Hand-over note, visit to the school-course supplier

They run flying courses and sell to schools through education dealers. They want a build-it-yourself quadcopter kit with a two-axis camera gimbal, about 1,000 a year. Pupils build it with hand tools and a soldering iron, then fly it outdoors in dry weather.

What they need:
- 450 mm between opposite motors. Their course book and tuning files are written for that class.
- An 11.1 V lithium pack, because the schools own the chargers. About 7 minutes in the air.
- At most 1.5 kg ready to fly, with camera. Full thrust at least twice the weight, so that a beginner can catch a mistake.
- It carries the schools' action camera: 59 x 40 x 21 mm, the lens 7 mm more, 75 g. Later ones may weigh 100 g. Relative to the craft, the camera turns 45 degrees to each side, and from straight down to 30 degrees up. The video must look steady.
- On the ground the camera stays at least 15 mm clear, whichever way it points.
- It holds its position by satellite when the pupil lets go of the sticks.
- From 50 m a pupil can see which end is the front.
- It lands on grass at 0.5 m/s, sometimes on one foot first.
- With the propellers off it fits a locker space 400 x 400 mm and 320 mm high.
- A broken propeller, leg or arm is changed in class with hand tools, without soldering.

Works cost should stay near 280 euros without the camera.

On our side: we are a small maker of model kits. The tooling money covers simple plastic moulds, but no press or casting dies. Two people do all the preparation before packing.

# The design

**What flying and landing ask**

I estimate 1.3 kg ready to fly, or 12.8 N. At the 1.5 kg limit, twice the weight is 29.4 N, so each rotor must lift 7.4 N. I design for 8.5 N. A landing at 0.5 m/s brings ½ × 1.3 × 0.5² = 0.16 J, at worst into one leg.

**How large a propeller fits in 450 mm**

Neighbouring motors stand 450/√2 = 318 mm apart. Ideal hover power is inversely proportional to the diameter. I estimate 175 W for 10 inches.

| Propeller | Gap between tips | Hover | Verdict |
|---|---|---|---|
| 8 inch | 115 mm | 219 W | 5.6 min from the energy that gives 7; loses |
| 10 inch | 64 mm | 175 W | chosen |
| 12 inch | 13 mm | less | two arms knocked 7 mm toward each other let the blades meet; loses |

Seven minutes at 175 W take 20.4 Wh. A 2.2 Ah pack holds 24.4 Wh, which leaves 16%. Such packs are usually landed with 20% left, which gives 6.7 minutes.

A 2212 motor of 920 rpm/V would reach 10,200 rpm unloaded, and I expect 8,000 under load. It gives 9.55/920 = 0.0104 N m per ampere, so 12 A give the 0.12 N m that the propeller needs by estimate. A clip under the lower ball bearing takes the thrust. Two propellers turn each way, or their torques would spin the craft. Each stud's thread is handed so that drag tightens the propeller, which therefore goes on by hand.

**A hub that holds four replaceable arms**

| Frame | Result |
|---|---|
| One moulded piece | a tool for a piece about 360 mm square; one broken arm scraps everything |
| Arms on a single 1.6 mm plate | 1,430 N mm in a root 31 mm wide gives over 100 MPa |
| Arms between two plates | chosen |

With the plates' mid-planes 37.6 mm apart, the root moment becomes a pair of forces: 8.5 × (225 − 56.5)/37.6 = 38 N in each plate. The 36 mm gap also houses the 24 mm battery, with leads beside it and ahead of it.

One mould makes all four arms, which keeps tooling cost down. Red ones go in front and white ones behind, to show the heading. The beam is 12 mm deep. Counting only its two rails, at least 2.5 mm wide, the stress where the gusset ends is 8.5 × 143/120 = 10 MPa. In glass-filled nylon (about 6 GPa) the tip rises 2 mm. Unfilled and damp, it would rise nearly 10 mm. A foot with two windows hangs under each motor.

**Legs that bend first**

The legs put the lower plate 128 mm up. The gimbal's roll axis is then 68 mm above the ground, and the camera's lowest corner swings 46 mm below it.

The legs are unfilled nylon. At an estimated 0.14 mm/N, 0.16 J on one toe gives √(2 × 0.16/0.00014) = 48 N and 7 mm of give. A leg four times as stiff would double the force.

The toe pries over the plate's edge at radius 62. With only the screws at radius 56.5, they would see 87/5.5 = 16 times the foot's load. A third screw at radius 42 brings that to 87/20, about 4 times.

**Fifty amperes, and a compass**

Four motors at 12 A and the gimbal draw about 50 A. The lower plate is circuit laminate, so its copper distributes the current behind a 60 A fuse and saves a wiring harness. With that fuse alone, a short on one arm could draw almost 60 A through leads meant for 12 A and set them alight, so each arm has its own 20 A fuse on the plate. The 15 A peak is three quarters of that, so the fuse holds in normal flight. By estimate 20 A warms the leads by about 60 degrees, which their silicone stands. The speed controllers sit on the arms from radius 110 to 167 mm, in the propellers' air. A combined board in the hub would get none.

The field of a supply and return pair falls with the square of distance. A compass in the flight controller would sit 44 mm above the power plate. On a mast it sits about 142 mm above, and sees roughly a tenth. The 4 mm mast is glass laminate. I estimate that it sways at 30 Hz, against about 80 Hz for hovering rotors.

**A camera hung beside its own axis**

Servos would be cheaper, but one degree of gear play moves the picture 17 mm for every metre of distance. I use two direct-drive motors rated 0.02 N m, with 0.03 N m peak.

If the camera hung on the roll axis, the pitch motor (23 g, then 38 mm out) would need 0.009 N m all the time. Hung 11.8 mm to the other side, the camera balances it. A 100 g camera adds 25 × 11.8 g mm. Moving the 155 g or so that the roll motor carries by 1.9 mm corrects that, and slots allow 2.5 mm. In pitch, that camera and its tray, about 130 g lying 3 mm off the axis, need 0.004 N m.

Hard stops at 52 degrees of roll, and at 35 up and 95 down, protect the leads. Two firm and two soft rubber balls give 5.3 N/mm. With 0.22 kg on them the gimbal rides at 25 Hz, well below the rotors. Pins through the firm balls catch it if the rubber lets go.

**Materials and processes at 1,000 a year**

| Pieces | Material, process | What it asks of the shape |
|---|---|---|
| Arms | PA6-GF30, moulded | draft; one slide for the foot's windows |
| Propellers | PA6-GF30, moulded round a nut | twisted parting |
| Legs | PA6, moulded | two slides |
| Hub plates | FR4, routed | flat, round inner corners |
| Speed controller covers | PC-ABS V0, moulded | openings at the rim where possible |
| Flight controller case | ABS, moulded | as above |
| Puck | ASA, moulded | parted at its seam |
| Gimbal brackets, damper plates | 5052, laser-cut, bent where needed | one bend at most |
| Hanger | 6061, milled | three set-ups |
| Hanger cap, mast fittings | 6061, turned | round |
| Mast | phenolic laminate, sawn and milled | two flats in one plane |
| Camera clamp | 6061, laser-cut and tapped | flat |
| Heat spreaders | 5052, laser-cut | flat |
| USB port cover | silicone, moulded | parted behind its flange |
| Electronics boards | FR4, placed and reflowed | flat |
| Pads, mat, fork | foam, silicone or rubber, die-cut | flat |

Motors, battery, power module, receiver, satellite module, dampers and screws are bought. The moulded pieces need ten moulds; whether the tooling money covers them, with their slides and twisted partings, must be settled by quotes.

**Where the wires go**

Power leads run under the arm's ribs and up through its truss to the speed controller. Soldered to the lower plate, they would tie the arm to it, so they start at 3.5 mm bullets that stand there. The plus has its socket on the plate and the minus its pin, so they can't be crossed. The bullets are 5.1 mm thick, and the truss's large windows pass about 7 mm. Bullet plugs join the motors. The right-hand arms' signal leads cross in clips under the top plate, and the left-hand ones go straight up through it. The satellite lead is taped to the mast, and the gimbal's leads have a slack loop at each axis. The aerial hangs from the rear right leg, clear of the copper. There are no hoses.

**Building and mending**

Our two people set the inserts, clinch the standoffs, press in the roll stop, and glue up the speed controllers, puck and mast. Whether two people manage that for 1,000 kits a year isn't shown; the minutes per kit have still to be added up. Pupils put the motors and speed controllers on the loose arms and build up the gimbal. They fit the power parts to the lower plate, then each leg and its arm, whose power leads they plug in just before they set it down, the gimbal, the top plate, controller, mast and battery. Propellers go on last. The model's build order has the battery plugged in by then; it must be plugged in after them instead, with the rotors held by the lock that is still missing (see the end), so that no hand works on a live motor.

A leg comes off with three screws. The inner one is reached through slots in the top plate and arm. On the left, the leads in those slots are pushed aside; at the front right the mast's foot comes off first.

For an arm, the battery comes out, the controller's plugs are pulled and the top plate is unscrewed and lifted. The arm's two leg screws and its power bullets then free it. The motor and the speed controller move to the new arm, the latter on fresh tape.

**Check against the note**

| Target | Verdict |
|---|---|
| 450 mm class, 11.1 V | met |
| 7 minutes | to be tested; 16% reserve by estimate; to keep 20%, the hover must take under 167 W, or the pack must grow |
| 1.5 kg | met by estimate, 1.3 kg; to be weighed |
| Thrust twice the weight | 34/12.8 = 2.7 by design; to be tested |
| Camera size, 100 g, angles | met: 45 each way, 90 down, 30 up |
| Steady video | to be tested; starting rotors pass through 25 Hz |
| 15 mm ground clearance | met, about 22 mm at the worst angle |
| Holding position | to be tested |
| Front seen from 50 m | to be tested |
| Landing at 0.5 m/s | to be tested; one foot first is the weak case, for the leg and for the plate at its root: before release, work out the leg's bending under 48 N and the plate's under the inner screw's 48 × 87/20 = 209 N |
| Locker | met, 357 x 357 x 278 mm |
| Changing parts without soldering | met for propeller, leg and arm; the arm's power leads unplug at the lower plate, and their bullets pass its truss |
| Hand tools and soldering iron | met, after our preparation |
| Outdoors, dry | to be tested |
| 280 euros | not costed, so bought parts, own pieces and labour need pricing before release; served by one arm mould, copper in the plate and bent sheet brackets |

One risk remains: the battery plug is the only isolator.

A hand at the battery plug is among the propellers, so before release the rotors need a lock that holds whenever a hand goes there. That need is missed, and the model has no such lock. It has still to be worked out how it holds all four rotors, how it is set and released from outside the propellers' reach, and what keeps a pupil from starting the motors against it.

design.py (build123d, millimetres) builds the pieces and their assembly, and ends with product, the parts list, where each made piece names the folder of its shop programs. Its other words: bodies: what moves as one, the first standing still; joins: how the copies of a body hold; joints: a tree, each at 0 in the pose drawn; holds_by: the pair that keeps a setting, or hand, or load; loose: taken away before the rest moves; flexible: thin and springy; cables: drawn only; order: each copy with the way it comes from, and how far; show: about six seconds of the product at work; in_place: wound, tied or threaded where it sits; yearly: how many are made in a year; spec: the ratings, loads, sizes and flows of such a product; drives: what moves each axis; tools: tool points with their payload; balances: it walks, flies, swims or balances. Part 1 of 3:

FILE: design.py
"""Educational X quadcopter, 450 mm class, with a two-axis camera gimbal. The nose points to -y."""
import math
from functools import cache

from build123d import *


DRAFT = 0.75
RISE = (Align.CENTER, Align.CENTER, Align.MIN)

# Frame
MOTOR_R = 225
ARM_ANGLES = (-45, -135, 135, 45)  # front left, front right, rear right, rear left
LEG_H = 128
PLATE_T = 1.6
PLATE_GAP = 36
DECK_Z = LEG_H + PLATE_T
ARM_Z = DECK_Z + PLATE_GAP + PLATE_T
HUB_R, HUB_HALF = 62, 15.5  # the plates' edge at each arm
POST_SCREW = (56.5, 11)
TONGUE_SCREW = (37, 7.5)
M25_CLEAR, M2_CLEAR = 2.9, 2.4  # ISO 273, medium
INSERT_HOLE, INSERT_L, INSERT_LEAD = 3.5, 4, 0.3  # for a heat-set insert M2.5 x 4, whose knurl is 4 across and melts 0.25 deep into the wall
LEG_SCREW_R = 42  # each leg's third screw, far from the edge that a landing pries on
PEG, PEG_D, PEG_H, PEG_HOLE = (53, 9), 2, 1.4, 2.2  # on the soles of the arm's posts, into the lower plate

# Top plate
TOP_WAIST = 48.5
TOP_BORE = 26
TOP_SLOTS = ((22, 26, 9), (37.5, 27, 5))  # distance from the centre, length, width
ROOT_SLOT = (47.5, 23, 8)  # over each arm's root: radius, length, width

# Lower plate
LOWER_HALF, LOWER_SIDE = 60, 22
TAB_HALF, TAB_END, TAB_CHAMFER = 26.5, 89, 4
TAB_SLOT = (17.5, 71, 26, 4.5)  # x, y, length, width
CROSS_SLOT = (44, 30, 10)  # y, length, width
SIDE_SLOT = (49, 20, 10)  # x, length, width
VENT_PITCH, VENT_W, VENT_LS = 9, 3.5, (26, 36, 26)
ROOT_HOLE = (53, 10, 9)  # for the leg's keys: radius, length, width
PIN_WAY = 6  # over the gimbal's front safety pin
ESC_PAD = (44.5, 7.5)  # radius and offset of each arm's pair of solder pads
ARM_FUSE, FUSE_SIZE, FUSE_H = (34.5, 1), (3, 10, 0.3), 3  # each arm's own fuse: radius and offset, size
BATTERY_PAD, MAIN_FUSE = (50, 18.5), (36.5, -15.5)  # plus lies toward the nose
GIMBAL_PAD = (4, -34)

# Arm: x runs outward from the craft's centre, z = 0 is its top
TONGUE_X, TONGUE_HALF, TONGUE_DEPTH = 33, 11, 6
POST_X, POST_IN, POST_HALF = 50.5, 7, 15
WAIST, NECK = (130, 12.5), (200, 14.5)
SEAT_R, SEAT_T, SEAT_RIM, SEAT_FLOOR = 19.5, 6.5, 3, 3
SEAT_TANGENT = 102
BEAM_H, BEAM_END, BEAM_RAMP = 12, 210, 5
GUSSET_X, GUSSET_DEPTH = 82, 28
BRACKET_X, BRACKET_DEPTH = 37, 21
RAIL, RIB = 2.8, 2
DECK_T = 3
TRUSS_X, CELL, CELLS = 66, 23, 6
MOTOR_DROP = 1.5
MOTOR_CROSS, MOTOR_CROSS_ANGLE = (16, 19), 50  # four M3 as on 2212 motors, turned so that two lie at each side of the foot
FOOT_X, FOOT_DEPTH, FOOT_SOLE, FOOT_RAKE = 205, 56.5, 15, 20
FOOT_TOP_T, FOOT_SOLE_T, FOOT_BAR = 7.6, 6, 3.8
FOOT_TIE, FOOT_TIE_SLOPE, FOOT_LINTEL = 33.5, 15, 10

# Leg: x runs outward from the craft's centre, z = 0 is the floor
LEG_T, LEG_WEB = 10, 2
LEG_KNEE, LEG_SHIN, LEG_TOE = (104.5, 107), (137, 61.5), 154
LEG_HEEL, LEG_CALF, LEG_HAM = 144.5, (115, 73.5), (66, 108.5)
FLANGE_X, FLANGE_T, FLANGE_HALF, FLANGE_NOSE = 37, 7, 15.5, 7
FLANGE_FLOOR, FLANGE_WALL, FLANGE_RIB, FLANGE_WELL = 2.5, 1.2, 3, 6.8
KEY_L, KEY_W, KEY_H, KEY_PLAY = 7, 1.4, 1.5, 0.3  # two keys on the flange enter the lower plate
WASHER_BORE, WASHER_D, WASHER_T = 2.7, 6, 0.5  # ISO 7089 M2.5
LEG_POCKETS = (((109, 91.5, 5.5), (126, 69, 3.6)), ((130.6, 61.5, 3.1), (140.6, 40, 2.7)), ((142.8, 33, 2.6), (148.7, 4.6, 2.8)))
LEG_POCKET_BOW = 0.6
LEG_WINDOW = ((64.5, 123.5), (77, 117), (73.6, 109), (60.5, 114))
LEG_EYE = ((87.2, 111.8), (100.6, 105.4), (105.5, 99), (95.5, 95.3), (84, 103.8))
LEG_CLIP, LEG_CLIP_D, LEG_CLIP_SLIT, LEG_SLOPE = (82.3, 114), 3.6, 1.2, -27
LEG_SLOT = (78.7, 107.7, 6.8, 2.3)

# Motor 2212, 920 rpm/V: z = 0 is its mounting face
MOTOR_D, MOTOR_BASE_H, MOTOR_SEAT_Z, MOTOR_TOP = 27.5, 5, 26.5, 39.5
MOTOR_FLOOR = 3.8
CAN_Z, CAN_H = 5.5, 13
CAN_WALL, AIR_GAP = 1, 0.4
STATOR_D, STATOR_H, TEETH, POLES = 22, 12, 12, 14
TUBE_D, TUBE_H, SHAFT_D = 10, 19.5, 3.17
BEARING_D, BEARING_W = 8, 4
BEARING_ZS = (1.8, TUBE_H - BEARING_W)
STUD_D = 6
MOTOR_Z = ARM_Z - MOTOR_DROP

# Propeller 10 x 4.5 inch; as drawn it turns anticlockwise
PROP_HUB_D, PROP_HUB_H, PROP_BORE = 14.5, 9.5, 6.2
NUT_AF, NUT_H, NUT_Z, NUT_MINOR_D = 10, 5.2, 2.8, 4.92  # ISO 4032 M6, moulded into the hub
BLADE = (  # radius, leading edge y, trailing edge y, leading edge z, blade angle, thickness
    (5, 4.4, -4.4, 5.4, 8, 4), (12, 5.4, -6, 7.4, 21, 3.4), (20, 7.2, -9.2, 8.6, 28, 3), (30, 9.2, -13.4, 8.9, 27, 2.8),
    (42, 10.6, -14.6, 8.9, 23, 2.6), (58, 11.2, -14, 8.8, 17.5, 2.3), (76, 10.8, -12.6, 8.6, 13.5, 2), (94, 9.6, -11, 8.4, 11, 1.7),
    (110, 8, -9.5, 8.2, 9.5, 1.5), (120, 6.6, -8.5, 8, 8.5, 1.2), (127, 5, -6, 7.8, 8, 1))
BLADE_EDGE = 0.8
PROP_ANGLES = (38, -42, 46, -49)
PROP_Z = MOTOR_Z + MOTOR_SEAT_Z

# Speed controller: x = 0 is its inner end, z = 0 the arm's top
ESC_X, ESC_L, ESC_W, ESC_H = 110, 57, 25, 8
ESC_WALL, ESC_RIB, TAPE_T, SPREADER_T, GAP_PAD_T, ESC_BOARD_T = 1.1, 1.2, 0.5, 1, 0.5, 1.2
ESC_BOARD_X, ESC_BOARD_L, ESC_BOARD_W = 1.3, 50.7, 22
ESC_BOARD_MIDDLE, ESC_BOARD_END = ESC_BOARD_X + ESC_BOARD_L / 2, ESC_BOARD_X + ESC_BOARD_L
ESC_BOARD_Z = TAPE_T + SPREADER_T + GAP_PAD_T
ESC_TAPE_L, ESC_TAPE_XS = 10, (9, 46)
LEAD_Z, POWER_LEAD_Y = 4.45, 8.5
BULLET_X, BULLET_PITCH, BULLET_D, BULLET_L = 52.5, 7.5, 5.1, 9.5  # the diameter is that of the insulating sleeve on the 4.5 barrel

# Flight controller: z = 0 is the underside of its case
FC_W, FC_L, FC_H, FC_Y = 34, 98, 12.5, 2
FC_WALL, FC_SEAM, FOAM_T = 1.5, 0.3, 1
FC_BOARD_W, FC_BOARD_L, FC_BOARD_Z = 30, 94, 3.5
FC_SCREW, FC_HEAD_Z, FC_BOARD_HOLE = (11, 42), 2.1, 2.4
FC_BUZZER = (-1.5, 28)
FC_TONGUE = 2.5  # the board reaches through the wall, so that the plugs' latches stand outside the case
USB_X, FC_WINDOW_W, FC_WINDOW_H, FC_WINDOW_LEAN = 2.5, 13, 9, 3  # passes the largest USB micro-B overmould, 10.6 x 8.5
PORT_COVER_W, PORT_COVER_H, PORT_COVER_T = 22, 10, 1
PORT_COVER_TAB, PORT_PLUG_T, PORT_PLUG_GRIP = 4, 1.5, 0.4
TETHER_AT, TETHER_D, TETHER_HOLE, TETHER_BARB, TETHER_TRAVEL = (-6.5, 2.2), 1.5, 1.7, 2.2, 20
FC_PORTS = {"front left": (-32, 3), "gimbal": (-22, 3), "front right": (-12, 3), "satellite": (0, 6),
            "receiver": (12, 3), "rear right": (22, 3), "rear left": (32, 3)}  # y and pins of the JST GH sockets in its left side
GH_PITCH, GH_ENDS, GH_H = 1.25, 3.25, 4.25  # JST GH
FC_Z = ARM_Z + FOAM_T

# Mast and satellite puck
# The mast is a solid rod of glass-cloth laminate. With the puck it sways at about 30 Hz, well under the rotors' 77 Hz in a hover.
MAST_R, MAST_D, MAST_L = 39.5, 4, 101.5
MAST_FLAT, MAST_FLAT_W, MAST_KEY_L = 1.5, 4, 1.5  # two flats in one plane, for the set screw and the puck, fix the compass's heading
MAST_FOOT_D, MAST_FOOT_T, MAST_BOSS_D, MAST_BOSS_H = 21, 2, 9, 8
MAST_STOP, MAST_SCREW_Z, MAST_SCREW_L = 1.5, 5.2, 3
MAST_SEAT_D, MAST_SEAT_H, MAST_SEAT_NECK, MAST_SEAT_RIM = 18, 9.5, 5.8, 1
PUCK_D, PUCK_H, PUCK_BELLY, PUCK_SEAM, PUCK_SHOULDER = 46, 9.5, 3, 4.5, 6
PUCK_WALL, PUCK_MODULE_D, PUCK_MODULE_Z = 1.2, 32, 3.2
PUCK_MODULE_FLAT = 14.5  # toward the nose
PUCK_NOSE, PUCK_NOSE_ANGLE = 27.5, 72  # the hood over the lead's outlet
SATELLITE_LEAD_D = 2
MAST_BAND_W, MAST_BAND_T, MAST_BAND_ZS = 6, 0.2, (24, 62)  # tape round the mast and its lead
PUCK_Z = ARM_Z + MAST_STOP + MAST_L - MAST_KEY_L
MAST_SEAT_Z = PUCK_Z - TAPE_T - MAST_SEAT_H

# Supply and radio, between the plates
BATTERY_W, BATTERY_L, BATTERY_H, BATTERY_Y = 34, 105, 24, 40
BATTERY_NOSE = BATTERY_Y - BATTERY_L / 2
MAT_SIZE, MAT_T = (BATTERY_W - 6, 80, 3), 1  # keeps the battery from sliding, and off the plate's copper
FORK_T, FORK_BAR, FORK_REACH, FORK_LEAD, FORK_R = 6, 7, 12, 2, 1  # guides and stops the battery's nose
STRAP_W, STRAP_T, STRAP_Y = 20, 1.2, TAB_SLOT[1]  # through the rear tab's slots, in the open behind the top plate
MODULE_X, MODULE_L, MODULE_W, MODULE_H = 35.5, 22, 20, 9
MODULE_SCREW_X, MODULE_TAP_DEPTH = 5, 5.5
XT60_W, XT60_H, XT60_L = 15.6, 8, 8
RECEIVER_X, RECEIVER_W, RECEIVER_L, RECEIVER_H = -34, 18, 28, 7
CABLE_CLIP_W, CABLE_CLIP_L, CABLE_CLIP_WALL, CABLE_CLIP_ROOM = 11, 8, 1, (7.5, 2.4)  # self-adhesive cable clip

# Gimbal
SHEET_T, BEND_R = 2, 2
MOUNT_SCREWS = ((9, -24), (-9, -24), (11, -54), (-11, -54))
STANDOFF_D, STANDOFF_L, STANDOFF_EDGE = 4.2, 10, 6  # self-clinching standoff M2.5
# The 2.2 N that hang on the balls lie between the two front ones. These are three times as firm as those at the sides, so that the gimbal sinks
# level within half a degree, by 0.6 mm at most, and rides at about 25 Hz. Full thrust takes 1.6 mm of the safety pins' slack.
FIRM_DAMPERS, SOFT_DAMPERS = ((0, -66), (0, -47)), ((26, -15), (-26, -15))
DAMPERS = FIRM_DAMPERS + SOFT_DAMPERS
DAMPER_D, DAMPER_GAP, DAMPER_NECK, DAMPER_LIP, DAMPER_LIP_T, DAMPER_EYE = 14, 7, 8.5, 11.5, 1.2, 17
DAMPER_WALL = 1.4
PIN_D, PIN_GROOVE, PIN_HEAD_D, PIN_HEAD_T, PIN_SLACK = 3, 2.4, 11, 1, 2.5  # safety pins in the firm dampers
UPPER_PLATE_Z = LEG_H - STANDOFF_L
HANGER_PLATE_Z = UPPER_PLATE_Z - DAMPER_GAP - SHEET_T
GIMBAL_BOARD_W, GIMBAL_BOARD_L, GIMBAL_BOARD_T, GIMBAL_BOARD_Y, BOARD_SPACER = 36, 42, 1, 32, 2  # behind the upper plate, clear of the dampers' travel
GIMBAL_BOARD_SCREW = (15, 18)
GIMBAL_PORT_X, GIMBAL_MOTOR_PORT_X = 5.4, 7.4  # supply and tilt command at its rear edge, motors and sensor at its front edge
AXIS_Z, PITCH_Y, PITCH_RISE = 68, -88.3, 2
PITCH_Z = AXIS_Z + PITCH_RISE
HANGER_Y, HANGER_W, HANGER_T = -18, 24, 13
HANGER_H = HANGER_PLATE_Z - AXIS_Z
HANGER_RIB_W, HANGER_RIB_T, HANGER_RIB_FROM = 11, 8, 15
HANGER_FLOOR, HANGER_BORE = 2.5, 20
HANGER_POCKET_W, HANGER_POCKET = 17, (13, 31)
HANGER_SCREWS = ((8.5, -6.5), (-8.5, -6.5), (0, 4))  # across, and ahead of its front face
# Hard stops guard the leads: the roll bracket meets a dowel at 52 degrees each way, and the tray's two ears meet a post on the bracket
ROLL_STOP_R, ROLL_STOP_D, ROLL_STOP_L, ROLL_STOP_DEPTH = 18.5, 3, 14, 7
PITCH_STOPS, PITCH_EAR_W = (-35, 95), 6
PITCH_POST_R, PITCH_POST_ANGLE, PITCH_POST_D, PITCH_POST_L = 18, 35, 4, 14  # behind the camera
CAP_D, CAP_H = 25, 7
CAP_GRIP_AT, CAP_GRIP_W, CAP_GRIP_D = 2.5, 2, 23  # groove for the fingertips
CAP_SPIGOT, CAP_BORE, CAP_PLAY = 3, 16, 0.1
CAP_RING, CAP_CORD, CAP_GROOVE_D, CAP_GROOVE_W, CAP_GROOVE_AT = 18, 1, 18.3, 1.3, 0.7  # the O-ring, squeezed by 14% and fitted with silicone grease, lets fingers pull the cap off the motor screws
GM_D, GM_L = 23, 13
GM_END, GM_BASE_PCD, GM_ROTOR_PCD, GM_BORE, GM_LEAD_D = 3, 14, 12, 4, 1.6
BRACKET_W = 20
BRACKET_TAIL, ROLL_TRIM = 20, 2.5  # the bracket slides on slots, to balance another camera
CAMERA_W, CAMERA_H, CAMERA_T, CAMERA_FACE_T = 59, 40, 21, 1.5
CAMERA_X, CAMERA_BACK, CAMERA_Z = -11.8, -78, 67  # the camera hangs beside the roll axis, and so balances the pitch motor
LENS_AT, LENS_D, LENS_L, LENS_GLASS = (15, -7.5), 25, 7, 13
DISPLAY_AT, DISPLAY_W, DISPLAY_H = (-17.5, -7), 13, 16
BUTTON_AT, BUTTON_D = (-16, 8.7), 12
TRAY_H, TRAY_EAR_R = 34, 4
CLAMP_X, CLAMP_W, CLAMP_FRONT, CLAMP_BAR = CAMERA_X - 1.5, 6, 2.5, 5.5
CLAMP_PLAY, CLAMP_GAP = 0.4, 1.4  # over and under the camera, and before it, where the pad is squeezed by 30%
CLAMP_SCREW = CAMERA_H / 2 + CLAMP_PLAY + CLAMP_BAR / 2
SENSOR_X, SENSOR_W, SENSOR_H = CAMERA_X + 12.5, 16, 18
TRAY_X = CAMERA_X + CAMERA_W / 2  # inner face of the tray's side
BRACKET_SIDE_X = TRAY_X + SHEET_T + GM_L  # inner face of the roll bracket's side
BRACKET_Y = HANGER_Y - GM_L  # the roll motor's face


def tan(degrees):
    return math.tan(math.radians(degrees))


def polar(radius, degrees):
    return radius * math.cos(math.radians(degrees)), radius * math.sin(math.radians(degrees))


def turned(degrees, x, y):
    c, s = polar(1, degrees)
    return c * x - s * y, s * x + c * y


def pair(x, y):
    return [(x, y), (x, -y)]


def corners(x, y):
    return pair(x, y) + pair(-x, y)


def both_sides(points):
    """A closed outline, symmetric about the x axis, from its half."""
    return [*points, *[(x, -y) for x, y in reversed(points)]]


def rounded(points, radius):
    with BuildSketch(mode=Mode.PRIVATE) as outline:
        with BuildLine():
            Polyline(*points, close=True)
        make_face()
        fillet(outline.vertices(), radius)
    return outline.sketch


def drafted(sketch, plane, depth, angle=DRAFT):
    """The sketch on that plane, drawn along the plane's normal (against it if depth is negative), narrowing on its way."""
    way = plane.z_dir * math.copysign(1, depth)
    prisms = [Solid.extrude(plane * face, way * abs(depth)) for face in sketch.faces()]
    return [prism.draft([f for f in prism.faces() if abs(f.normal_at().dot(way)) < 0.5], Plane(plane.origin, z_dir=way), angle) for prism in prisms]


def level(z):
    return Plane.XY.offset(z)


def pin(x, y, z0, z1, d, angle=0):
    """A round boss or core pin: d at z0, narrowing toward z1."""
    plane = Plane((x, y, z0), z_dir=(0, 0, z1 - z0))
    if not angle:
        return Solid.make_cylinder(d / 2, abs(z1 - z0), plane)
    return Solid.make_cone(d / 2, d / 2 - abs(z1 - z0) * tan(angle), abs(z1 - z0), plane)


def slab(width, length, radius, z0, z1, angle=1, at=(0, 0)):
    """A rounded rectangle at z0, narrowing toward z1."""
    with BuildSketch(mode=Mode.PRIVATE) as plan:
        with Locations(at):
            RectangleRounded(width, length, radius)
    return drafted(plan.sketch, level(z0), z1 - z0, angle)[0]


def insert_hole(x, y, z0, z1):
    """The tapered hole for a heat-set insert, with a lead-in at its mouth, z0."""
    lead_in = pin(x, y, z0, z0 + math.copysign(INSERT_LEAD + 0.1, z1 - z0), INSERT_HOLE + 2 * INSERT_LEAD, 45)
    return pin(x, y, z0, z1, INSERT_HOLE, DRAFT).fuse(lead_in)


# ---------------------------------------------------------------- frame

def top_plate_outline():
    with BuildSketch(mode=Mode.PRIVATE) as plate:
        with BuildLine():
            for angle in ARM_ANGLES:
                Line(turned(angle, HUB_R, -HUB_HALF), turned(angle, HUB_R, HUB_HALF))
                ThreePointArc(turned(angle, HUB_R, HUB_HALF), polar(TOP_WAIST, angle + 45), turned(angle + 90, HUB_R, -HUB_HALF))
        make_face()
        fillet(plate.vertices(), 3)
        Circle(TOP_BORE / 2, mode=Mode.SUBTRACT)
        for radius, length, width in TOP_SLOTS:
            with PolarLocations(radius, 4):
                SlotOverall(length, width, rotation=90, mode=Mode.SUBTRACT)
        with PolarLocations(ROOT_SLOT[0], 4, 45):
            SlotOverall(*ROOT_SLOT[1:], mode=Mode.SUBTRACT)
    return plate.sketch


POST_HOLES = [turned(angle, *at) for angle in ARM_ANGLES for at in pair(*POST_SCREW)]
TOP_HOLES = POST_HOLES + [turned(angle, *at) for angle in ARM_ANGLES for at in pair(*TONGUE_SCREW)]
LEG_HOLES = [polar(LEG_SCREW_R, angle) for angle in ARM_ANGLES]
MODULE_TAPS = [(-MODULE_SCREW_X, 0), (MODULE_SCREW_X, 0)]
MODULE_HOLES = [(MODULE_X + x, y) for x, y in MODULE_TAPS]
LOWER_HOLES = POST_HOLES + LEG_HOLES + MODULE_HOLES + list(MOUNT_SCREWS)
PEG_HOLES = [turned(angle, *at) for angle in ARM_ANGLES for at in pair(*PEG)]


def make_top_plate():
    with BuildPart() as plate:
        extrude(top_plate_outline(), PLATE_T, dir=(0, 0, 1))
        with Locations(*TOP_HOLES):
            Hole(M25_CLEAR / 2)
    return plate.part


def lower_plate_outline():
    diagonal = HUB_R * math.sqrt(2)
    quarter = [(TAB_HALF - TAB_CHAMFER, TAB_END), (TAB_HALF, TAB_END - TAB_CHAMFER), (TAB_HALF, diagonal - TAB_HALF),
               turned(45, HUB_R, -HUB_HALF - 2), (LOWER_HALF, LOWER_SIDE)]
    half = both_sides(quarter)
    with BuildSketch(mode=Mode.PRIVATE) as plate:
        add(rounded(half + [(-x, -y) for x, y in half], 2))
        with Locations(*corners(*TAB_SLOT[:2])):
            SlotOverall(*TAB_SLOT[2:], rotation=90, mode=Mode.SUBTRACT)
        with Locations(*pair(0, CROSS_SLOT[0])):
            RectangleRounded(*CROSS_SLOT[1:], 2, mode=Mode.SUBTRACT)
        with PolarLocations(SIDE_SLOT[0], 2):
            RectangleRounded(*SIDE_SLOT[1:], 2, rotation=90, mode=Mode.SUBTRACT)
        with PolarLocations(ROOT_HOLE[0], 4, 45):
            RectangleRounded(*ROOT_HOLE[1:], 1.5, mode=Mode.SUBTRACT)
        for k, length in enumerate(VENT_LS):
            with Locations(((k - 1) * VENT_PITCH, 0)):
                SlotOverall(length, VENT_W, rotation=90, mode=Mode.SUBTRACT)
        with Locations(FIRM_DAMPERS[0]):
            Circle(PIN_WAY / 2, mode=Mode.SUBTRACT)
    return plate.sketch


def make_lower_plate():
    with BuildPart() as plate:
        extrude(lower_plate_outline(), PLATE_T, dir=(0, 0, 1))
        with Locations(*LOWER_HOLES):
            Hole(M25_CLEAR / 2)
        with Locations(*PEG_HOLES):
            Hole(PEG_HOLE / 2)
    return plate.part


POST_DEPTH = PLATE_T + PLATE_GAP
MOTOR_BASE_HOLES = [polar(MOTOR_CROSS[k % 2] / 2, MOTOR_CROSS_ANGLE + 90 * k) for k in range(4)]
MOTOR_HOLES = [(MOTOR_R + x, y) for x, y in MOTOR_BASE_HOLES]


def beam_half(x):
    """Half the arm's width at x: it is narrowest at the waist."""
    end = NECK if x > WAIST[0] else (HUB_R, POST_HALF)
    return WAIST[1] + (end[1] - WAIST[1]) * ((x - WAIST[0]) / (end[0] - WAIST[0])) ** 2


def arm_plan():
    tangent = Vector(MOTOR_R, 0) + polar(SEAT_R, SEAT_TANGENT)
    with BuildSketch(mode=Mode.PRIVATE) as plan:
        with BuildLine():
            Polyline((TONGUE_X, 0), (TONGUE_X, TONGUE_HALF), (POST_X, TONGUE_HALF), (POST_X, POST_HALF), (HUB_R, POST_HALF))
            ThreePointArc((HUB_R, POST_HALF), WAIST, NECK)
            Line(NECK, tangent)
            RadiusArc(tangent, (MOTOR_R + SEAT_R, 0), SEAT_R)
            mirror(about=Plane.XZ)
        make_face()
        fillet([v for v in plan.vertices() if v.X == TONGUE_X and abs(v.Y) > 1], 3)
    return plan.sketch


def arm_side():
    lean = (POST_DEPTH - GUSSET_DEPTH) * tan(DRAFT)
    post_in = POST_X + 0.6  # the post's inner face, clear of the drafted shoulder
    with BuildSketch(Plane.XZ, mode=Mode.PRIVATE) as side:
        with BuildLine():
            Polyline((BRACKET_X, -TONGUE_DEPTH), (0, -TONGUE_DEPTH), (0, 1), (2 * MOTOR_R, 1), (2 * MOTOR_R, -SEAT_T),
                     (BEAM_END + BEAM_RAMP, -SEAT_T), (BEAM_END, -BEAM_H), (GUSSET_X, -BEAM_H))
            RadiusArc((GUSSET_X, -BEAM_H), (HUB_R - 0.2, -GUSSET_DEPTH), -22)
            Polyline((HUB_R - 0.2, -GUSSET_DEPTH), (HUB_R - 0.2 - lean, -POST_DEPTH), (post_in + 2 * lean, -POST_DEPTH), (post_in, -BRACKET_DEPTH))
            RadiusArc((post_in, -BRACKET_DEPTH), (BRACKET_X, -TONGUE_DEPTH), -16)
        make_face()
    return side.sketch


def arm_channel():
    """The hollow between the side rails, as wide as it is at the posts' soles."""
    wider = (POST_DEPTH - SEAT_T) * tan(DRAFT) - RAIL
    start, waist, neck = [(x, half + wider) for x, half in ((HUB_R + 0.5, POST_HALF), WAIST, NECK)]
    end = (BEAM_END + BEAM_RAMP + 2, NECK[1] + wider + 3.5)
    with BuildSketch(mode=Mode.PRIVATE) as plan:
        with BuildLine():
            Line((start[0], 0), start)
            ThreePointArc(start, waist, neck)
            Polyline(neck, end, (end[0], 0))
            mirror(about=Plane.XZ)
        make_face()
    return drafted(plan.sketch, level(-POST_DEPTH), POST_DEPTH - SEAT_T)[0]


def truss_windows():
    """Each cell has a cross of ribs over the spine, which leaves three triangles a side."""
    def rail(x, side):
        return x, side * (beam_half(x) - RAIL + RIB / 2 - 0.3)
    with BuildSketch(mode=Mode.PRIVATE) as windows:
        for cell in range(CELLS):
            a, node, b = (TRUSS_X + (cell + f) * CELL for f in (0, 0.5, 1))
            for side in (1, -1):
                for triangle in (((a, 0), (node, 0), rail(a, side)), ((node, 0), rail(b, side), rail(a, side)), ((node, 0), (b, 0), rail(b, side))):
                    p, q, r = map(Vector, triangle)
                    sides = [(q - r).length, (r - p).length, (p - q).length]
                    centre = (p * sides[0] + q * sides[1] + r * sides[2]) / sum(sides)
                    inradius = (q - p).cross(r - p).length / sum(sides)
                    add(rounded([centre + (v - centre) * (1 - RIB / 2 / inradius) for v in (p, q, r)], 0.7))
    return windows.sketch


def foot_edge(depth):
    """Where the foot's raked outer edge lies at that depth."""
    return FOOT_X + FOOT_SOLE + (FOOT_DEPTH - depth) * tan(FOOT_RAKE)


def foot_windows(reach=FOOT_TOP_T):
    """The two windows of the foot, which a slide forms from +y; reach is where they start."""
    x, bar = FOOT_X + FOOT_BAR + 0.3, FOOT_BAR + 0.3

    def tie(depth):
        run = (foot_edge(depth) - bar - x) / (1 - tan(FOOT_RAKE) * tan(FOOT_TIE_SLOPE))
        return (x, -depth), (x + run, -depth + run * tan(FOOT_TIE_SLOPE))
    sole = FOOT_DEPTH - FOOT_BAR + 0.4
    upper = [(x, -FOOT_LINTEL - 3.5), *tie(FOOT_TIE), (foot_edge(FOOT_LINTEL) - bar, -FOOT_LINTEL), (x + 4, -FOOT_LINTEL)]
    lower = [(x, -sole), (foot_edge(sole) - bar, -sole), *tie(FOOT_TIE + FOOT_BAR)[::-1]]
    return [drafted(rounded(points, 1), Plane.XZ.offset(-reach), 2 * reach, 1)[0] for points in (upper, lower)]


def arm_recesses():
    """All that is sunk into the arm from above: the top plate's seat, insert holes and the motor's seat."""
    floor = -SEAT_T + SEAT_FLOOR
    with BuildPart(mode=Mode.PRIVATE) as recesses:
        with BuildSketch(Plane.XZ):
            Polygon((0, -PLATE_T), (HUB_R + 0.3, -PLATE_T), (HUB_R + 0.45, 0), (0, 0), align=None)
        extrude(amount=3 * SEAT_R, both=True)
        for x, y in pair(*TONGUE_SCREW):
            add(insert_hole(x, y, -PLATE_T, -TONGUE_DEPTH - 3))
        for x, y in pair(*POST_SCREW):
            add(insert_hole(x, y, -PLATE_T, -POST_DEPTH / 2 + 0.5))  # runs on, and cores the post
        add(pin(MOTOR_R, 0, 0, floor, 2 * (SEAT_R - SEAT_RIM), 3))
        for x, y in MOTOR_HOLES:
            add(pin(x, y, floor, -MOTOR_DROP, 7.6, 3), mode=Mode.SUBTRACT)
            add(pin(x, y, 0, -SEAT_T, 3.4))
        add(slab(26, 3.4, 1.5, floor, -FOOT_LINTEL + 2.6, 2, (MOTOR_R - 2, 0)))  # cores the foot's lintel
        add(slab(4.4, 3.2, 1.2, 0, -FOOT_LINTEL, 2, (FOOT_X + 3.6, 0)))  # cores the foot's root
    return recesses.part


@cache
def arm_blank():
    """The arm with all that the lower half of its mould forms."""
    with BuildPart() as arm:
        add(drafted(arm_plan(), level(0), -POST_DEPTH))
        extrude(arm_side(), 2 * SEAT_R, both=True, mode=Mode.INTERSECT)
        add(arm_channel(), mode=Mode.SUBTRACT)
        between = POST_IN + (POST_DEPTH - TONGUE_DEPTH) * tan(DRAFT)
        add(slab(23, 2 * between, 1, -POST_DEPTH, -PLATE_T - DECK_T, DRAFT, (POST_X + 3, 0)), mode=Mode.SUBTRACT)
        add(drafted(truss_windows(), level(-SEAT_T), SEAT_T, 1), mode=Mode.SUBTRACT)
        with BuildSketch(mode=Mode.PRIVATE) as window:
            with Locations((ROOT_SLOT[0], 0)):
                SlotOverall(ROOT_SLOT[1] + 0.5, ROOT_SLOT[2] + 0.5)
        add(drafted(window.sketch, level(-TONGUE_DEPTH - 2), TONGUE_DEPTH + 2, 2), mode=Mode.SUBTRACT)
        for x, y in pair(*POST_SCREW):
            add(insert_hole(x, y, -POST_DEPTH, -POST_DEPTH / 2 - 2), mode=Mode.SUBTRACT)  # runs on, and cores the post
        for x, y in pair(*PEG):
            add(pin(x, y, -POST_DEPTH, -POST_DEPTH - PEG_H, PEG_D, 8))
        for (x, y), d in zip(pair(MOTOR_R, 12.3) + pair(FOOT_X + 3, 9.4), (6, 6, 3.6, 3.6)):
            add(pin(x, y, -SEAT_T, 0, d, 1), mode=Mode.SUBTRACT)  # vents round the motor
        with BuildPart() as foot:
            with BuildSketch(Plane.XZ):
                Polygon((FOOT_X - 0.4, -SEAT_T), (FOOT_X + 0.4, -FOOT_DEPTH), (foot_edge(FOOT_DEPTH), -FOOT_DEPTH), (foot_edge(SEAT_T), -SEAT_T), align=None)
            extrude(amount=FOOT_TOP_T, both=True)
            fillet(foot.edges().filter_by(Axis.Y).group_by(Axis.Z)[0], 1.5)
            with BuildSketch(Plane.YZ):
                Polygon((-FOOT_TOP_T / 2, -SEAT_T), (-FOOT_SOLE_T / 2, -FOOT_DEPTH), (FOOT_SOLE_T / 2, -FOOT_DEPTH), (FOOT_TOP_T / 2, -SEAT_T), align=None)
            extrude(amount=2 * MOTOR_R, mode=Mode.INTERSECT)
            for x, y in MOTOR_HOLES:
                add(pin(x, y, -FOOT_DEPTH, -SEAT_T, 7, 0.6), mode=Mode.SUBTRACT)  # the motor screws' heads pass here
    return arm.part


@cache
def make_arm():
    with BuildPart() as arm:
        add(arm_blank())
        add(foot_windows(), mode=Mode.SUBTRACT)
        add(arm_recesses(), mode=Mode.SUBTRACT)
    return arm.part


def leg_side():
    with BuildSketch(mode=Mode.PRIVATE) as side:
        with BuildLine():
            Polyline(LEG_HAM, (FLANGE_X + 3, LEG_H - FLANGE_T + 1), (FLANGE_X + 3, LEG_H - 1), (HUB_R + 2, LEG_H - 1), LEG_KNEE)
            ThreePointArc(LEG_KNEE, LEG_SHIN, (LEG_TOE, 0))
            Line((LEG_TOE, 0), (LEG_HEEL, 0))
            ThreePointArc((LEG_HEEL, 0), LEG_CALF, LEG_HAM)
        make_face()
        fillet(side.vertices().sort_by_distance((*LEG_KNEE, 0))[0], 14)
        fillet(side.vertices().group_by(Axis.Y)[0], 1)
    return side.sketch


def leg_pockets():
    """Three long pockets with round ends, bowed with the leg."""
    with BuildSketch(mode=Mode.PRIVATE) as pockets:
        for (*a, ra), (*b, rb) in LEG_POCKETS:
            a, b = Vector(*a), Vector(*b)
            along = (b - a).normalized()
            out = Vector(-along.Y, along.X)
            middle = (a + b) / 2 + out * LEG_POCKET_BOW
            with BuildLine():
                ThreePointArc(a + out * ra, a - along * ra, a - out * ra)
                ThreePointArc(a - out * ra, middle - out * (ra + rb) / 2, b - out * rb)
                ThreePointArc(b - out * rb, b + along * rb, b + out * rb)
                ThreePointArc(b + out * rb, middle + out * (ra + rb) / 2, a + out * ra)
            make_face()
    return pockets.sketch


def leg_windows():
    with BuildSketch(mode=Mode.PRIVATE) as windows:
        add(rounded(LEG_WINDOW[::-1], 1.5))
        with BuildSketch() as eye:
            with BuildLine():
                Polyline(LEG_EYE[3], LEG_EYE[4], LEG_EYE[0], LEG_EYE[1])
                ThreePointArc(*LEG_EYE[1:4])
            make_face()
            fillet(eye.vertices().sort_by(Axis.X)[:2], 1.2)
        with Locations(LEG_SLOT[:2]):
            SlotOverall(*LEG_SLOT[2:], rotation=LEG_SLOPE)
        with Locations(Location((*LEG_CLIP, 0), LEG_SLOPE)):
            Circle(LEG_CLIP_D / 2)
            Rectangle(LEG_CLIP_SLIT, 7, align=(Align.CENTER, Align.MIN))
    return windows.sketch


def flange_plan(inset=0):
    """The leg's flange from below. Its outer edge leans from the parting plane."""
    half = FLANGE_HALF - inset
    return [(FLANGE_X + inset, 0), (FLANGE_X + inset + 0.15, FLANGE_NOSE - inset / 2), (FLANGE_X + 9 + inset / 2, half), (HUB_R - 0.3 - inset, half), (HUB_R - inset, 0)]


def flange_pockets(reach=FLANGE_T):
    """At each side of the leg a hollow and, behind a rib, the screw's well; a slide forms them from below. reach is how far under the top they start."""
    _, nose, shoulder, (_, outer), _ = flange_plan(FLANGE_WALL)
    inner, near, far = LEG_T / 2 + 1, POST_SCREW[0] - FLANGE_WELL / 2, POST_SCREW[0] + FLANGE_WELL / 2
    hollow = [(nose[0] + inner - nose[1] + 1, inner), (near - FLANGE_RIB, inner), (near - FLANGE_RIB, outer), shoulder]
    well = [(near, inner), (far, inner), (far, outer), (near, outer)]
    return [drafted(rounded([(x, side * y) for x, y in points], 1), level(LEG_H - reach), reach - FLANGE_FLOOR, 1)[0] for points in (hollow, well) for side in (1, -1)]


@cache
def leg_blank():
    with BuildPart() as leg:
        for side in (1, -1):
            add(drafted(leg_side(), Plane.XZ, side * LEG_T / 2, 1))
        with BuildPart():
            with BuildSketch(level(LEG_H)):
                with BuildLine():
                    Polyline(*flange_plan())
                    mirror(about=Plane.XZ)
                make_face()
            extrude(amount=FLANGE_T, dir=(0, 0, -1))
            with BuildSketch(Plane.YZ):
                Polygon((0, LEG_H - FLANGE_T), (20, LEG_H - FLANGE_T + 0.35), (20, LEG_H), (-20, LEG_H), (-20, LEG_H - FLANGE_T + 0.35), align=None)
            extrude(amount=LEG_TOE, mode=Mode.INTERSECT)
        for side in (1, -1):
            face = Plane.XZ.offset(side * LEG_T / 2)
            add(drafted(leg_pockets(), face, -side * (LEG_T - LEG_WEB) / 2, 2), mode=Mode.SUBTRACT)
            add(drafted(leg_windows(), face, -side * LEG_T / 2, 1), mode=Mode.SUBTRACT)
            add(drafted(rounded(((FLANGE_X + 8, LEG_H - FLANGE_T - 0.5), (HUB_R - 4.5, LEG_H - 13), (HUB_R - 1, LEG_H - FLANGE_T - 0.5)), 0.8),
                        face, -side * (LEG_T - LEG_WEB) / 2, 2), mode=Mode.SUBTRACT)  # cores the leg's root
    return leg.part


KEY_Y = (ROOT_HOLE[2] - KEY_PLAY - KEY_W) / 2


def flange_holes():
    """All that is formed from the flange's top: the root's core between the keys, and the holes for the insert and the screws."""
    core = slab(ROOT_HOLE[1] + 4, 2 * KEY_Y - KEY_W - 0.2, 1.5, LEG_H, LEG_H - FLANGE_T + 1.8, 2, (ROOT_HOLE[0], 0))
    return [core, insert_hole(LEG_SCREW_R, 0, LEG_H, LEG_H - INSERT_L - 1.3), *[pin(x, y, LEG_H, LEG_H - FLANGE_FLOOR, M25_CLEAR) for x, y in pair(*POST_SCREW)]]


@cache
def make_leg():
    with BuildPart() as leg:
        add(leg_blank())
        add([slab(KEY_L, KEY_W, 0.5, LEG_H, LEG_H + KEY_H, 5, at) for at in pair(ROOT_HOLE[0], KEY_Y)])
        add([*flange_pockets(), *flange_holes()], mode=Mode.SUBTRACT)
    return leg.part


# ---------------------------------------------------------------- rotors

def blade_section(radius, lead, trail, height, angle, thickness):
    """A flat-bottomed aerofoil, thickest a third of the chord behind its leading edge."""
    land = max(BLADE_EDGE, 0.4 * thickness)

    def at(share, rise):
        run = share * (lead - trail)
        return Vector(radius, lead - run, height - run * tan(angle) + rise)
    back = [at(share, land / 2 + (thickness - land) * f) for share, f in ((0, 0), (0.12, 0.66), (0.35, 1), (0.68, 0.68), (1, 0))]
    return Wire([Edge.make_spline(back, parameters=[0, 0.15, 0.38, 0.69, 1]), Edge.make_line(back[-1], at(1, -land / 2)),
                 Edge.make_line(at(1, -land / 2), at(0, -land / 2)), Edge.make_line(at(0, -land / 2), back[0])])


@cache
def propeller_blank():
    blade = Solid.make_loft([blade_section(*row) for row in BLADE])
    with BuildPart() as propeller:
        with BuildSketch(Plane.YZ):
            r, lean = PROP_HUB_D / 2, PROP_HUB_H / 2 * tan(1.5)
            Polygon((0, 0), (r - lean, 0), (r, PROP_HUB_H / 2), (r - lean, PROP_HUB_H), (0, PROP_HUB_H), align=None)
        revolve(axis=Axis.Z)
        with PolarLocations(0, 2):
            add(blade)
    return propeller.part


def nut_body():
    with BuildPart(mode=Mode.PRIVATE) as body:
        with BuildSketch():
            RegularPolygon(NUT_AF / 2, 6, major_radius=False)
        extrude(amount=NUT_H)
        add(spun((0, 0), (4.9, 0), (6, 0.8), (6, NUT_H - 0.8), (4.9, NUT_H), (0, NUT_H)), mode=Mode.INTERSECT)
    return body.part


@cache
def make_propeller_anticlockwise():
    with BuildPart() as propeller:
        add(propeller_blank())
        add([Pos(0, 0, NUT_Z) * nut_body(), pin(0, 0, 0, PROP_HUB_H, PROP_BORE)], mode=Mode.SUBTRACT)
    return propeller.part


def make_propeller_clockwise():
    """The other hand, without which the rotors' torques would not cancel."""
    with BuildPart() as propeller:
        add(make_propeller_anticlockwise())
        mirror(about=Plane.XZ, mode=Mode.REPLACE)
    return propeller.part


def ring(bore, outside, z0, z1):
    with BuildPart(mode=Mode.PRIVATE) as tube:
        with BuildSketch(level(z0)):
            Circle(outside / 2)
            Circle(bore / 2, mode=Mode.SUBTRACT)
        extrude(amount=z1 - z0)
    return tube.part


def spun(*points):
    """A solid of revolution about z, from its (radius, z) corners."""
    with BuildPart(mode=Mode.PRIVATE) as solid:
        with BuildSketch(Plane.XZ):
            with BuildLine():
                Polyline(*points, close=True)
            make_face()
        revolve(axis=Axis.Z)
    return solid.part


def make_motor_base():
    r, tube, seat = MOTOR_D / 2, TUBE_D / 2, BEARING_D / 2
    low, high = BEARING_ZS
    with BuildPart() as base:
        add(spun((seat, 0), (r - 1.2, 0), (r, 2.2), (r, MOTOR_BASE_H), (r - 1, MOTOR_BASE_H), (r - 2, MOTOR_FLOOR), (tube + 0.6, MOTOR_FLOOR), (tube + 0.6, CAN_Z + 0.5),
                 (tube, CAN_Z + 0.5), (tube, TUBE_H), (seat, TUBE_H), (seat, high), (seat - 0.7, high), (seat - 0.7, low + BEARING_W), (seat, low + BEARING_W)))
        with PolarLocations(r - 1, 4):
            Box(10, 5.6, MOTOR_FLOOR + 0.2, align=RISE, mode=Mode.SUBTRACT)  # air inlets; the leads leave by the inner one
        with Locations(*MOTOR_BASE_HOLES):
            Hole(1.5)
    return base.part


STATOR_Z = CAN_Z + (CAN_H - STATOR_H) / 2
TOOTH_W, YOKE_D, SHOE_T = 1.8, 12.6, 0.9


def make_motor_stator():
    with BuildPart() as stator:
        with BuildSketch(level(STATOR_Z)):
            Circle(STATOR_D / 2)
            Circle(STATOR_D / 2 - SHOE_T, mode=Mode.SUBTRACT)
            with PolarLocations(STATOR_D / 2, TEETH, 180 / TEETH):
                Rectangle(3, 1.4, mode=Mode.SUBTRACT)
            with PolarLocations((YOKE_D + STATOR_D - SHOE_T) / 4 - 0.1, TEETH):
                Rectangle((STATOR_D - YOKE_D) / 2 - 0.2, TOOTH_W)
            Circle(YOKE_D / 2)
            Circle(TUBE_D / 2, mode=Mode.SUBTRACT)
        extrude(amount=STATOR_H)
    return stator.part


def make_motor_windings():
    inner, outer, head = YOKE_D / 2 + 0.1, STATOR_D / 2 - SHOE_T - 0.4, 1.6
    with BuildPart(mode=Mode.PRIVATE) as coil:
        with BuildSketch(level(STATOR_Z - head)):
            Polygon(*both_sides([(outer, outer * tan(180 / TEETH) - 0.2), (inner, inner * tan(180 / TEETH) - 0.2)]), align=None)
        extrude(amount=STATOR_H + 2 * head)
        with Locations((0, 0, STATOR_Z)):
            Box(STATOR_D, TOOTH_W, STATOR_H, align=RISE, mode=Mode.SUBTRACT)
    with BuildPart() as windings:
        with PolarLocations(0, TEETH):
            add(coil.part)
        add(ring(2 * inner + 1, 2 * inner + 3, STATOR_Z - head + 0.2, STATOR_Z - 0.3))  # the wires from coil to coil
    return windings.part


def make_bearing(bore, outside, width):
    with BuildPart() as bearing:
        add(ring(bore + 0.04, outside, 0, width))
        rings = (outside - bore) / 3.6
        for z in (0, width - 0.3):
            add(ring(bore + rings, outside - rings, z, z + 0.3), mode=Mode.SUBTRACT)  # the shields lie below the rings
    return bearing.part


CLIP_GROOVE, CLIP_T = 2.3, 0.6  # DIN 6799
CLIP_Z = BEARING_ZS[0] - CLIP_T - 0.1
BELL_HUB_Z = TUBE_H + 0.1


def make_motor_shaft():
    with BuildPart() as shaft:
        add(pin(0, 0, 0.3, MOTOR_SEAT_Z, SHAFT_D))
        add(ring(CLIP_GROOVE, SHAFT_D + 1, CLIP_Z, CLIP_Z + CLIP_T), mode=Mode.SUBTRACT)
    return shaft.part


def make_motor_clip():
    with BuildPart() as clip:
        add(ring(CLIP_GROOVE, 6, CLIP_Z, CLIP_Z + CLIP_T))
        Box(4, 1.9, 10, align=(Align.MIN, Align.CENTER, Align.CENTER), mode=Mode.SUBTRACT)
    return clip.part


def make_motor_can():
    with BuildPart() as can:
        add(ring(MOTOR_D - 2 * CAN_WALL, MOTOR_D, CAN_Z, CAN_Z + CAN_H))
    return can.part


def make_magnets(stator_d, outside, z, height):
    """Fourteen magnets of alternating polarity on their bed of epoxy."""
    with BuildPart() as magnets:
        add(ring(stator_d + 2 * AIR_GAP, outside, z, z + height))
        with PolarLocations(outside / 2 - 1.25, POLES):
            Box(2, 1.2, 2 * (z + height + 1), mode=Mode.SUBTRACT)
    return magnets.part


@cache
def make_motor_cap():
    """The vented end of the bell with the propeller's seat and its M6 stud."""
    r, z, top, stud = MOTOR_D / 2, CAN_Z + CAN_H, MOTOR_SEAT_Z, STUD_D / 2
    with BuildPart() as cap:
        add(spun((r - CAN_WALL, z), (r, z), (r, z + 1.3), (r - 1, z + 4.8), (r - 3, top - 1.4), (7, top - 0.6), (7, top), (stud, top), (stud, MOTOR_TOP - 0.5),
                 (stud - 0.5, MOTOR_TOP), (0, MOTOR_TOP), (0, top), (SHAFT_D / 2, top), (SHAFT_D / 2, BELL_HUB_Z), (2.3, BELL_HUB_Z), (5.5, z + 3.2), (5.5, top - 2.6),
                 (r - 3.8, top - 3), (r - 2.3, z + 3.8), (r - CAN_WALL - 0.4, z + 1.3)))
        with BuildSketch(level(z + 1.3)) as windows:
            Circle(r + 1)
            Circle(7.2, mode=Mode.SUBTRACT)
            Rectangle(2 * MOTOR_D, 4.2, mode=Mode.SUBTRACT)
            Rectangle(4.2, 2 * MOTOR_D, mode=Mode.SUBTRACT)
            fillet(windows.vertices().sort_by_distance((0, 0, 0))[:8], 1.5)
        extrude(amount=top, mode=Mode.SUBTRACT)
    return cap.part


def make_propeller_nut(bore=STUD_D):
    with BuildPart() as nut:
        add(nut_body())
        Hole(bore / 2)
    return nut.part


# ---------------------------------------------------------------- speed controllers

BULLET_YS = (-BULLET_PITCH, 0, BULLET_PITCH)
ESC_LEADS = ((POWER_LEAD_Y, 3), (0, 2.2), (-POWER_LEAD_Y, 3))  # y and diameter of the holes for plus, signal and minus


def flat(width, length, radius, thickness, at=(0, 0)):
    with BuildPart(mode=Mode.PRIVATE) as sheet:
        with BuildSketch():
            with Locations(at):
                RectangleRounded(width, length, radius)
        extrude(amount=thickness)
    return sheet.part


def esc_lead_pins(reach=1):
    return [Solid.make_cylinder(d / 2, reach + ESC_WALL + 0.3, Plane((-reach, y, LEAD_Z), z_dir=(1, 0, 0))) for y, d in ESC_LEADS]


def esc_room():
    """The cover's inside. A rib behind the end wall stops the board; both have saddles in which the bullet sockets are glued."""
    with BuildPart(mode=Mode.PRIVATE) as room:
        add(slab(ESC_L - 2 * ESC_WALL, ESC_W - 2 * ESC_WALL, 0.6, TAPE_T, ESC_H - ESC_WALL, 1, (ESC_L / 2, 0)))
        add(slab(ESC_RIB, ESC_W, 0.2, ESC_H - ESC_WALL, TAPE_T, DRAFT, (ESC_BOARD_END + ESC_RIB / 2 + 0.1, 0)), mode=Mode.SUBTRACT)
        with BuildSketch(Plane.YZ.offset(ESC_BOARD_END)):
            r = BULLET_D / 2 + 0.1
            for y in BULLET_YS:
                with BuildLine():
                    Polyline((y - r, LEAD_Z), (y - r - 0.25, TAPE_T), (y + r + 0.25, TAPE_T), (y + r, LEAD_Z))
                    ThreePointArc((y + r, LEAD_Z), (y, LEAD_Z + r), (y - r, LEAD_Z))
                make_face()
        extrude(amount=ESC_L - ESC_BOARD_END + 2)
    return room.part


def esc_skin():
    with BuildPart(mode=Mode.PRIVATE) as skin:
        add(slab(ESC_L, ESC_W, 1.5, TAPE_T, ESC_H, 1, (ESC_L / 2, 0)))
        fillet(skin.faces().sort_by(Axis.Z)[-1].edges(), 0.8)
    return skin.part


def make_esc_cover():
    with BuildPart() as cover:
        add(esc_skin())
        add([esc_room(), *esc_lead_pins()], mode=Mode.SUBTRACT)
    return cover.part


SPREADER_SIZE = (ESC_BOARD_L, ESC_W - 2 * ESC_WALL - 0.4, 1)  # ends with the board, short of the sockets
GAP_PAD_SIZE = (ESC_BOARD_L - 1, ESC_BOARD_W - 1, 1)
ESC_TAPE_SIZE = (ESC_TAPE_L, ESC_BOARD_W, 1)


def make_heat_spreader():
    with BuildPart() as spreader:
        add(flat(*SPREADER_SIZE, SPREADER_T))
    return spreader.part


def make_gap_pad():
    with BuildPart() as pad:
        add(flat(*GAP_PAD_SIZE, GAP_PAD_T))
    return pad.part


def make_esc_tape():
    with BuildPart() as tape:
        add(flat(*ESC_TAPE_SIZE, TAPE_T))
    return tape.part


def make_esc_board():
    with BuildPart() as board:
        add(flat(ESC_BOARD_L, ESC_BOARD_W, 1, ESC_BOARD_T, (ESC_BOARD_MIDDLE, 0)))
    return board.part


BULLET_PIN_D, BULLET_PIN_L, BULLET_TANG, BULLET_SLEEVE = 3.5, 7, 4, 6  # 3.5 mm bullet connector

def make_bullet_socket(tang=BULLET_TANG):
    with BuildPart() as socket:
        with BuildSketch(Plane.YZ):
            Circle(BULLET_D / 2)
        extrude(amount=BULLET_L)
        with BuildSketch(Plane.YZ.offset(BULLET_L)):
            Circle(BULLET_PIN_D / 2)
        extrude(amount=-BULLET_PIN_L - 0.5, mode=Mode.SUBTRACT)
        if tang:
            with Locations((0, 0, ESC_BOARD_Z + ESC_BOARD_T - LEAD_Z)):
                Box(tang, 3, 1.2, align=(Align.MAX, Align.CENTER, Align.MIN))  # solder tang
    return socket.part


def make_bullet_plug():
    with BuildPart() as plug:
        with BuildSketch(Plane.YZ):
            Circle(BULLET_PIN_D / 2)
        extrude(amount=-BULLET_PIN_L)
        with BuildSketch(Plane.YZ):
            Circle(BULLET_D / 2 - 0.3)
        extrude(amount=BULLET_SLEEVE)
        chamfer(plug.edges().group_by(Axis.X)[0] + plug.edges().group_by(Axis.X)[-1], 0.6)
    return plug.part


# ---------------------------------------------------------------- flight controller

FC_SCREWS = corners(*FC_SCREW)
FC_BOARD_TOP = FC_BOARD_Z + PLATE_T
FC_RIM_Z = FC_WALL + FC_SEAM
FC_PORT_Z = FC_BOARD_TOP + GH_H / 2


def gh_width(pins):
    return GH_ENDS + GH_PITCH * pins


FC_WINDOW_Z, FC_WINDOW_FLARE = FC_RIM_Z + FC_WINDOW_H / 2, FC_WINDOW_H * tan(FC_WINDOW_LEAN)
FC_SIDE_ROW = 2 * max(y + gh_width(pins) / 2 for y, pins in FC_PORTS.values())
FC_TONGUES = (((FC_BOARD_W / 2, 0), 2 * FC_TONGUE, FC_SIDE_ROW + 2), ((0, FC_BOARD_L / 2), gh_width(6) + 2, 2 * FC_TONGUE))  # centre, width, length


def controller_base_hollows():
    """Counterbores and screw holes, formed from below."""
    return [solid for x, y in FC_SCREWS for solid in (pin(x, y, 0, FC_HEAD_Z, 4.7, 1), pin(x, y, FC_HEAD_Z, FC_BOARD_Z, FC_BOARD_HOLE))]


def make_controller_base():
    with BuildPart() as base:
        add(slab(FC_W, FC_L, 2.5, 0, FC_WALL))
        inside = 2 * FC_WALL + 0.5
        with BuildPart():
            add(slab(FC_W - inside, FC_L - inside, 1.4, FC_WALL, FC_BOARD_Z - 0.3, 2))  # the lip that sets the lid
            add(slab(FC_W - inside - 2.2, FC_L - inside - 2.2, 0.6, FC_BOARD_Z, FC_WALL, 2), mode=Mode.SUBTRACT)
        for x, y in FC_SCREWS:
            add(pin(x, y, FC_WALL, FC_BOARD_Z, 7.8, 2))
        for x, y in corners(FC_W / 2 - 4.5, FC_SCREW[1] / 3):
            add(slab(5, 1.2, 0.4, FC_WALL, FC_BOARD_Z, 2, (x, y)))  # carries the board beside the sockets
        add(controller_base_hollows(), mode=Mode.SUBTRACT)
    return base.part


def controller_skin():
    with BuildPart(mode=Mode.PRIVATE) as skin:
        add(slab(FC_W, FC_L, 2.5, FC_RIM_Z, FC_H))
        fillet(skin.faces().sort_by(Axis.Z)[-1].edges(), 1.2)
    return skin.part


def controller_room():
    """The lid's inside with the notches for the sockets and the board's tongues, less its screw bosses."""
    ceiling, port_top, through = FC_H - FC_WALL, FC_BOARD_TOP + GH_H + 0.4, 2 * FC_WALL + 2
    with BuildPart(mode=Mode.PRIVATE) as room:
        add(slab(FC_W - 2 * FC_WALL, FC_L - 2 * FC_WALL, 1.2, FC_RIM_Z, ceiling))
        for y, pins in FC_PORTS.values():
            add(slab(through, gh_width(pins) + 1.4, 0.6, FC_RIM_Z, port_top, 3, (FC_W / 2, y)))
        add(slab(gh_width(6) + 1.4, through, 0.6, FC_RIM_Z, port_top, 3, (0, FC_L / 2)))  # for the power module's lead
        for at, width, length in FC_TONGUES:
            add(slab(width + 1.2, length + 1.2, 0.6, FC_RIM_Z, FC_BOARD_TOP + 0.3, 3, at))
        add(slab(FC_WINDOW_W + FC_WINDOW_FLARE, through, 0.6, FC_RIM_Z, FC_RIM_Z + FC_WINDOW_H, FC_WINDOW_LEAN, (USB_X, -FC_L / 2)))  # for the USB plug
        add(pin(*FC_BUZZER, ceiling, FC_H, 1.5, 1))  # sound hole over the buzzer, and the barometer's vent
        for x, y in FC_SCREWS:
            add(pin(x, y, ceiling, FC_BOARD_TOP, 4.8, 1), mode=Mode.SUBTRACT)
            add(pin(x, y, FC_BOARD_TOP, ceiling - 0.1, 1.8, 0.6))
    return room.part


def tether_hole():
    """Beside the USB window; a slide forms it from the front."""
    return Solid.make_cylinder(TETHER_HOLE / 2, FC_WALL + 1.3, Plane((TETHER_AT[0], -FC_L / 2 - 1, FC_WINDOW_Z + TETHER_AT[1]), z_dir=(0, 1, 0)))


def make_controller_lid():
    with BuildPart() as lid:
        add(controller_skin())
        add([controller_room(), tether_hole()], mode=Mode.SUBTRACT)
    return lid.part


def make_port_cover():
    """Plugs the USB window; the status lamp shines through it. z runs forward from the lid's face, on which its flange stops. Pulled out by its tab, it hangs on its tether."""
    neck, half = -FC_WALL - TETHER_TRAVEL - 0.3, FC_WINDOW_H / 2 - 0.1
    low, high = ((FC_WINDOW_W + PORT_PLUG_GRIP + flare) / 2 for flare in (FC_WINDOW_FLARE, -FC_WINDOW_FLARE))
    with BuildPart() as cover:
        add(slab(PORT_COVER_W, PORT_COVER_H, 1.3, 0, PORT_COVER_T, 5))
        add(slab(1.8, PORT_COVER_H - 3, 0.8, PORT_COVER_T, PORT_COVER_T + PORT_COVER_TAB, 2, (PORT_COVER_W / 2 - 1.3, 0)))
        add(drafted(rounded([(USB_X + x, y) for x, y in ((-low, -half), (low, -half), (high, half), (-high, half))], 0.6), level(0), -PORT_PLUG_T, 3))
        add([pin(*TETHER_AT, 0, neck, TETHER_D, 0.5), pin(*TETHER_AT, neck, neck - 2.5, TETHER_BARB, 14)])
    return cover.part


def controller_board_outline():
    with BuildSketch(mode=Mode.PRIVATE) as outline:
        Rectangle(FC_BOARD_W, FC_BOARD_L)
        for at, width, length in FC_TONGUES:
            with Locations(at):
                Rectangle(width, length)
        fillet(outline.vertices(), 1)
    return outline.sketch


def make_controller_board():
    with BuildPart() as board:
        extrude(controller_board_outline(), PLATE_T)
        with Locations(*FC_SCREWS):
            Hole(FC_BOARD_HOLE / 2)
    return board.part


FC_TAPE_SIZE, FC_TAPE_Y = (FC_W - 6, 12, 1), 32
UNIT_TAPE_SIZE = (16, 18, 1)


def make_controller_tape():
    with BuildPart() as tape:
        add(flat(*FC_TAPE_SIZE, FOAM_T))
    return tape.part


def make_unit_tape():
    with BuildPart() as tape:
        add(flat(*UNIT_TAPE_SIZE, FOAM_T))
    return tape.part


# ---------------------------------------------------------------- mast and puck

MAST_FOOT_HOLES = pair(TONGUE_SCREW[0] - MAST_R, TONGUE_SCREW[1])
MAST_HOLE, MAST_DRAIN = MAST_D + 0.1, 3
MAST_ANGLE = ARM_ANGLES[1]
MAST_FOOT_EDGE, MAST_BOSS_EDGE = 0.3, 0.6


def make_mast_foot():
    r, boss = MAST_FOOT_D / 2, MAST_BOSS_D / 2
    with BuildPart() as foot:
        add(spun((0, 0), (r, 0), (r, MAST_FOOT_T - MAST_FOOT_EDGE), (r - MAST_FOOT_EDGE, MAST_FOOT_T), (boss, MAST_FOOT_T),
                 (boss, MAST_BOSS_H - MAST_BOSS_EDGE), (boss - MAST_BOSS_EDGE, MAST_BOSS_H), (0, MAST_BOSS_H)))
        add([pin(0, 0, MAST_STOP, MAST_BOSS_H, MAST_HOLE), pin(0, 0, 0, MAST_BOSS_H, MAST_DRAIN)], mode=Mode.SUBTRACT)
        for x, y in MAST_FOOT_HOLES:
            add(pin(x, y, 0, MAST_FOOT_T, M25_CLEAR), mode=Mode.SUBTRACT)
        with BuildSketch(Plane.YZ):
            with Locations((0, MAST_SCREW_Z)):
                Circle(1.25)
        extrude(amount=boss, mode=Mode.SUBTRACT)  # M2.5 for the set screw
    return foot.part


MAST_FLAT_ZS = (MAST_SCREW_Z - MAST_STOP, MAST_L - MAST_KEY_L + MAST_FLAT_W / 2)
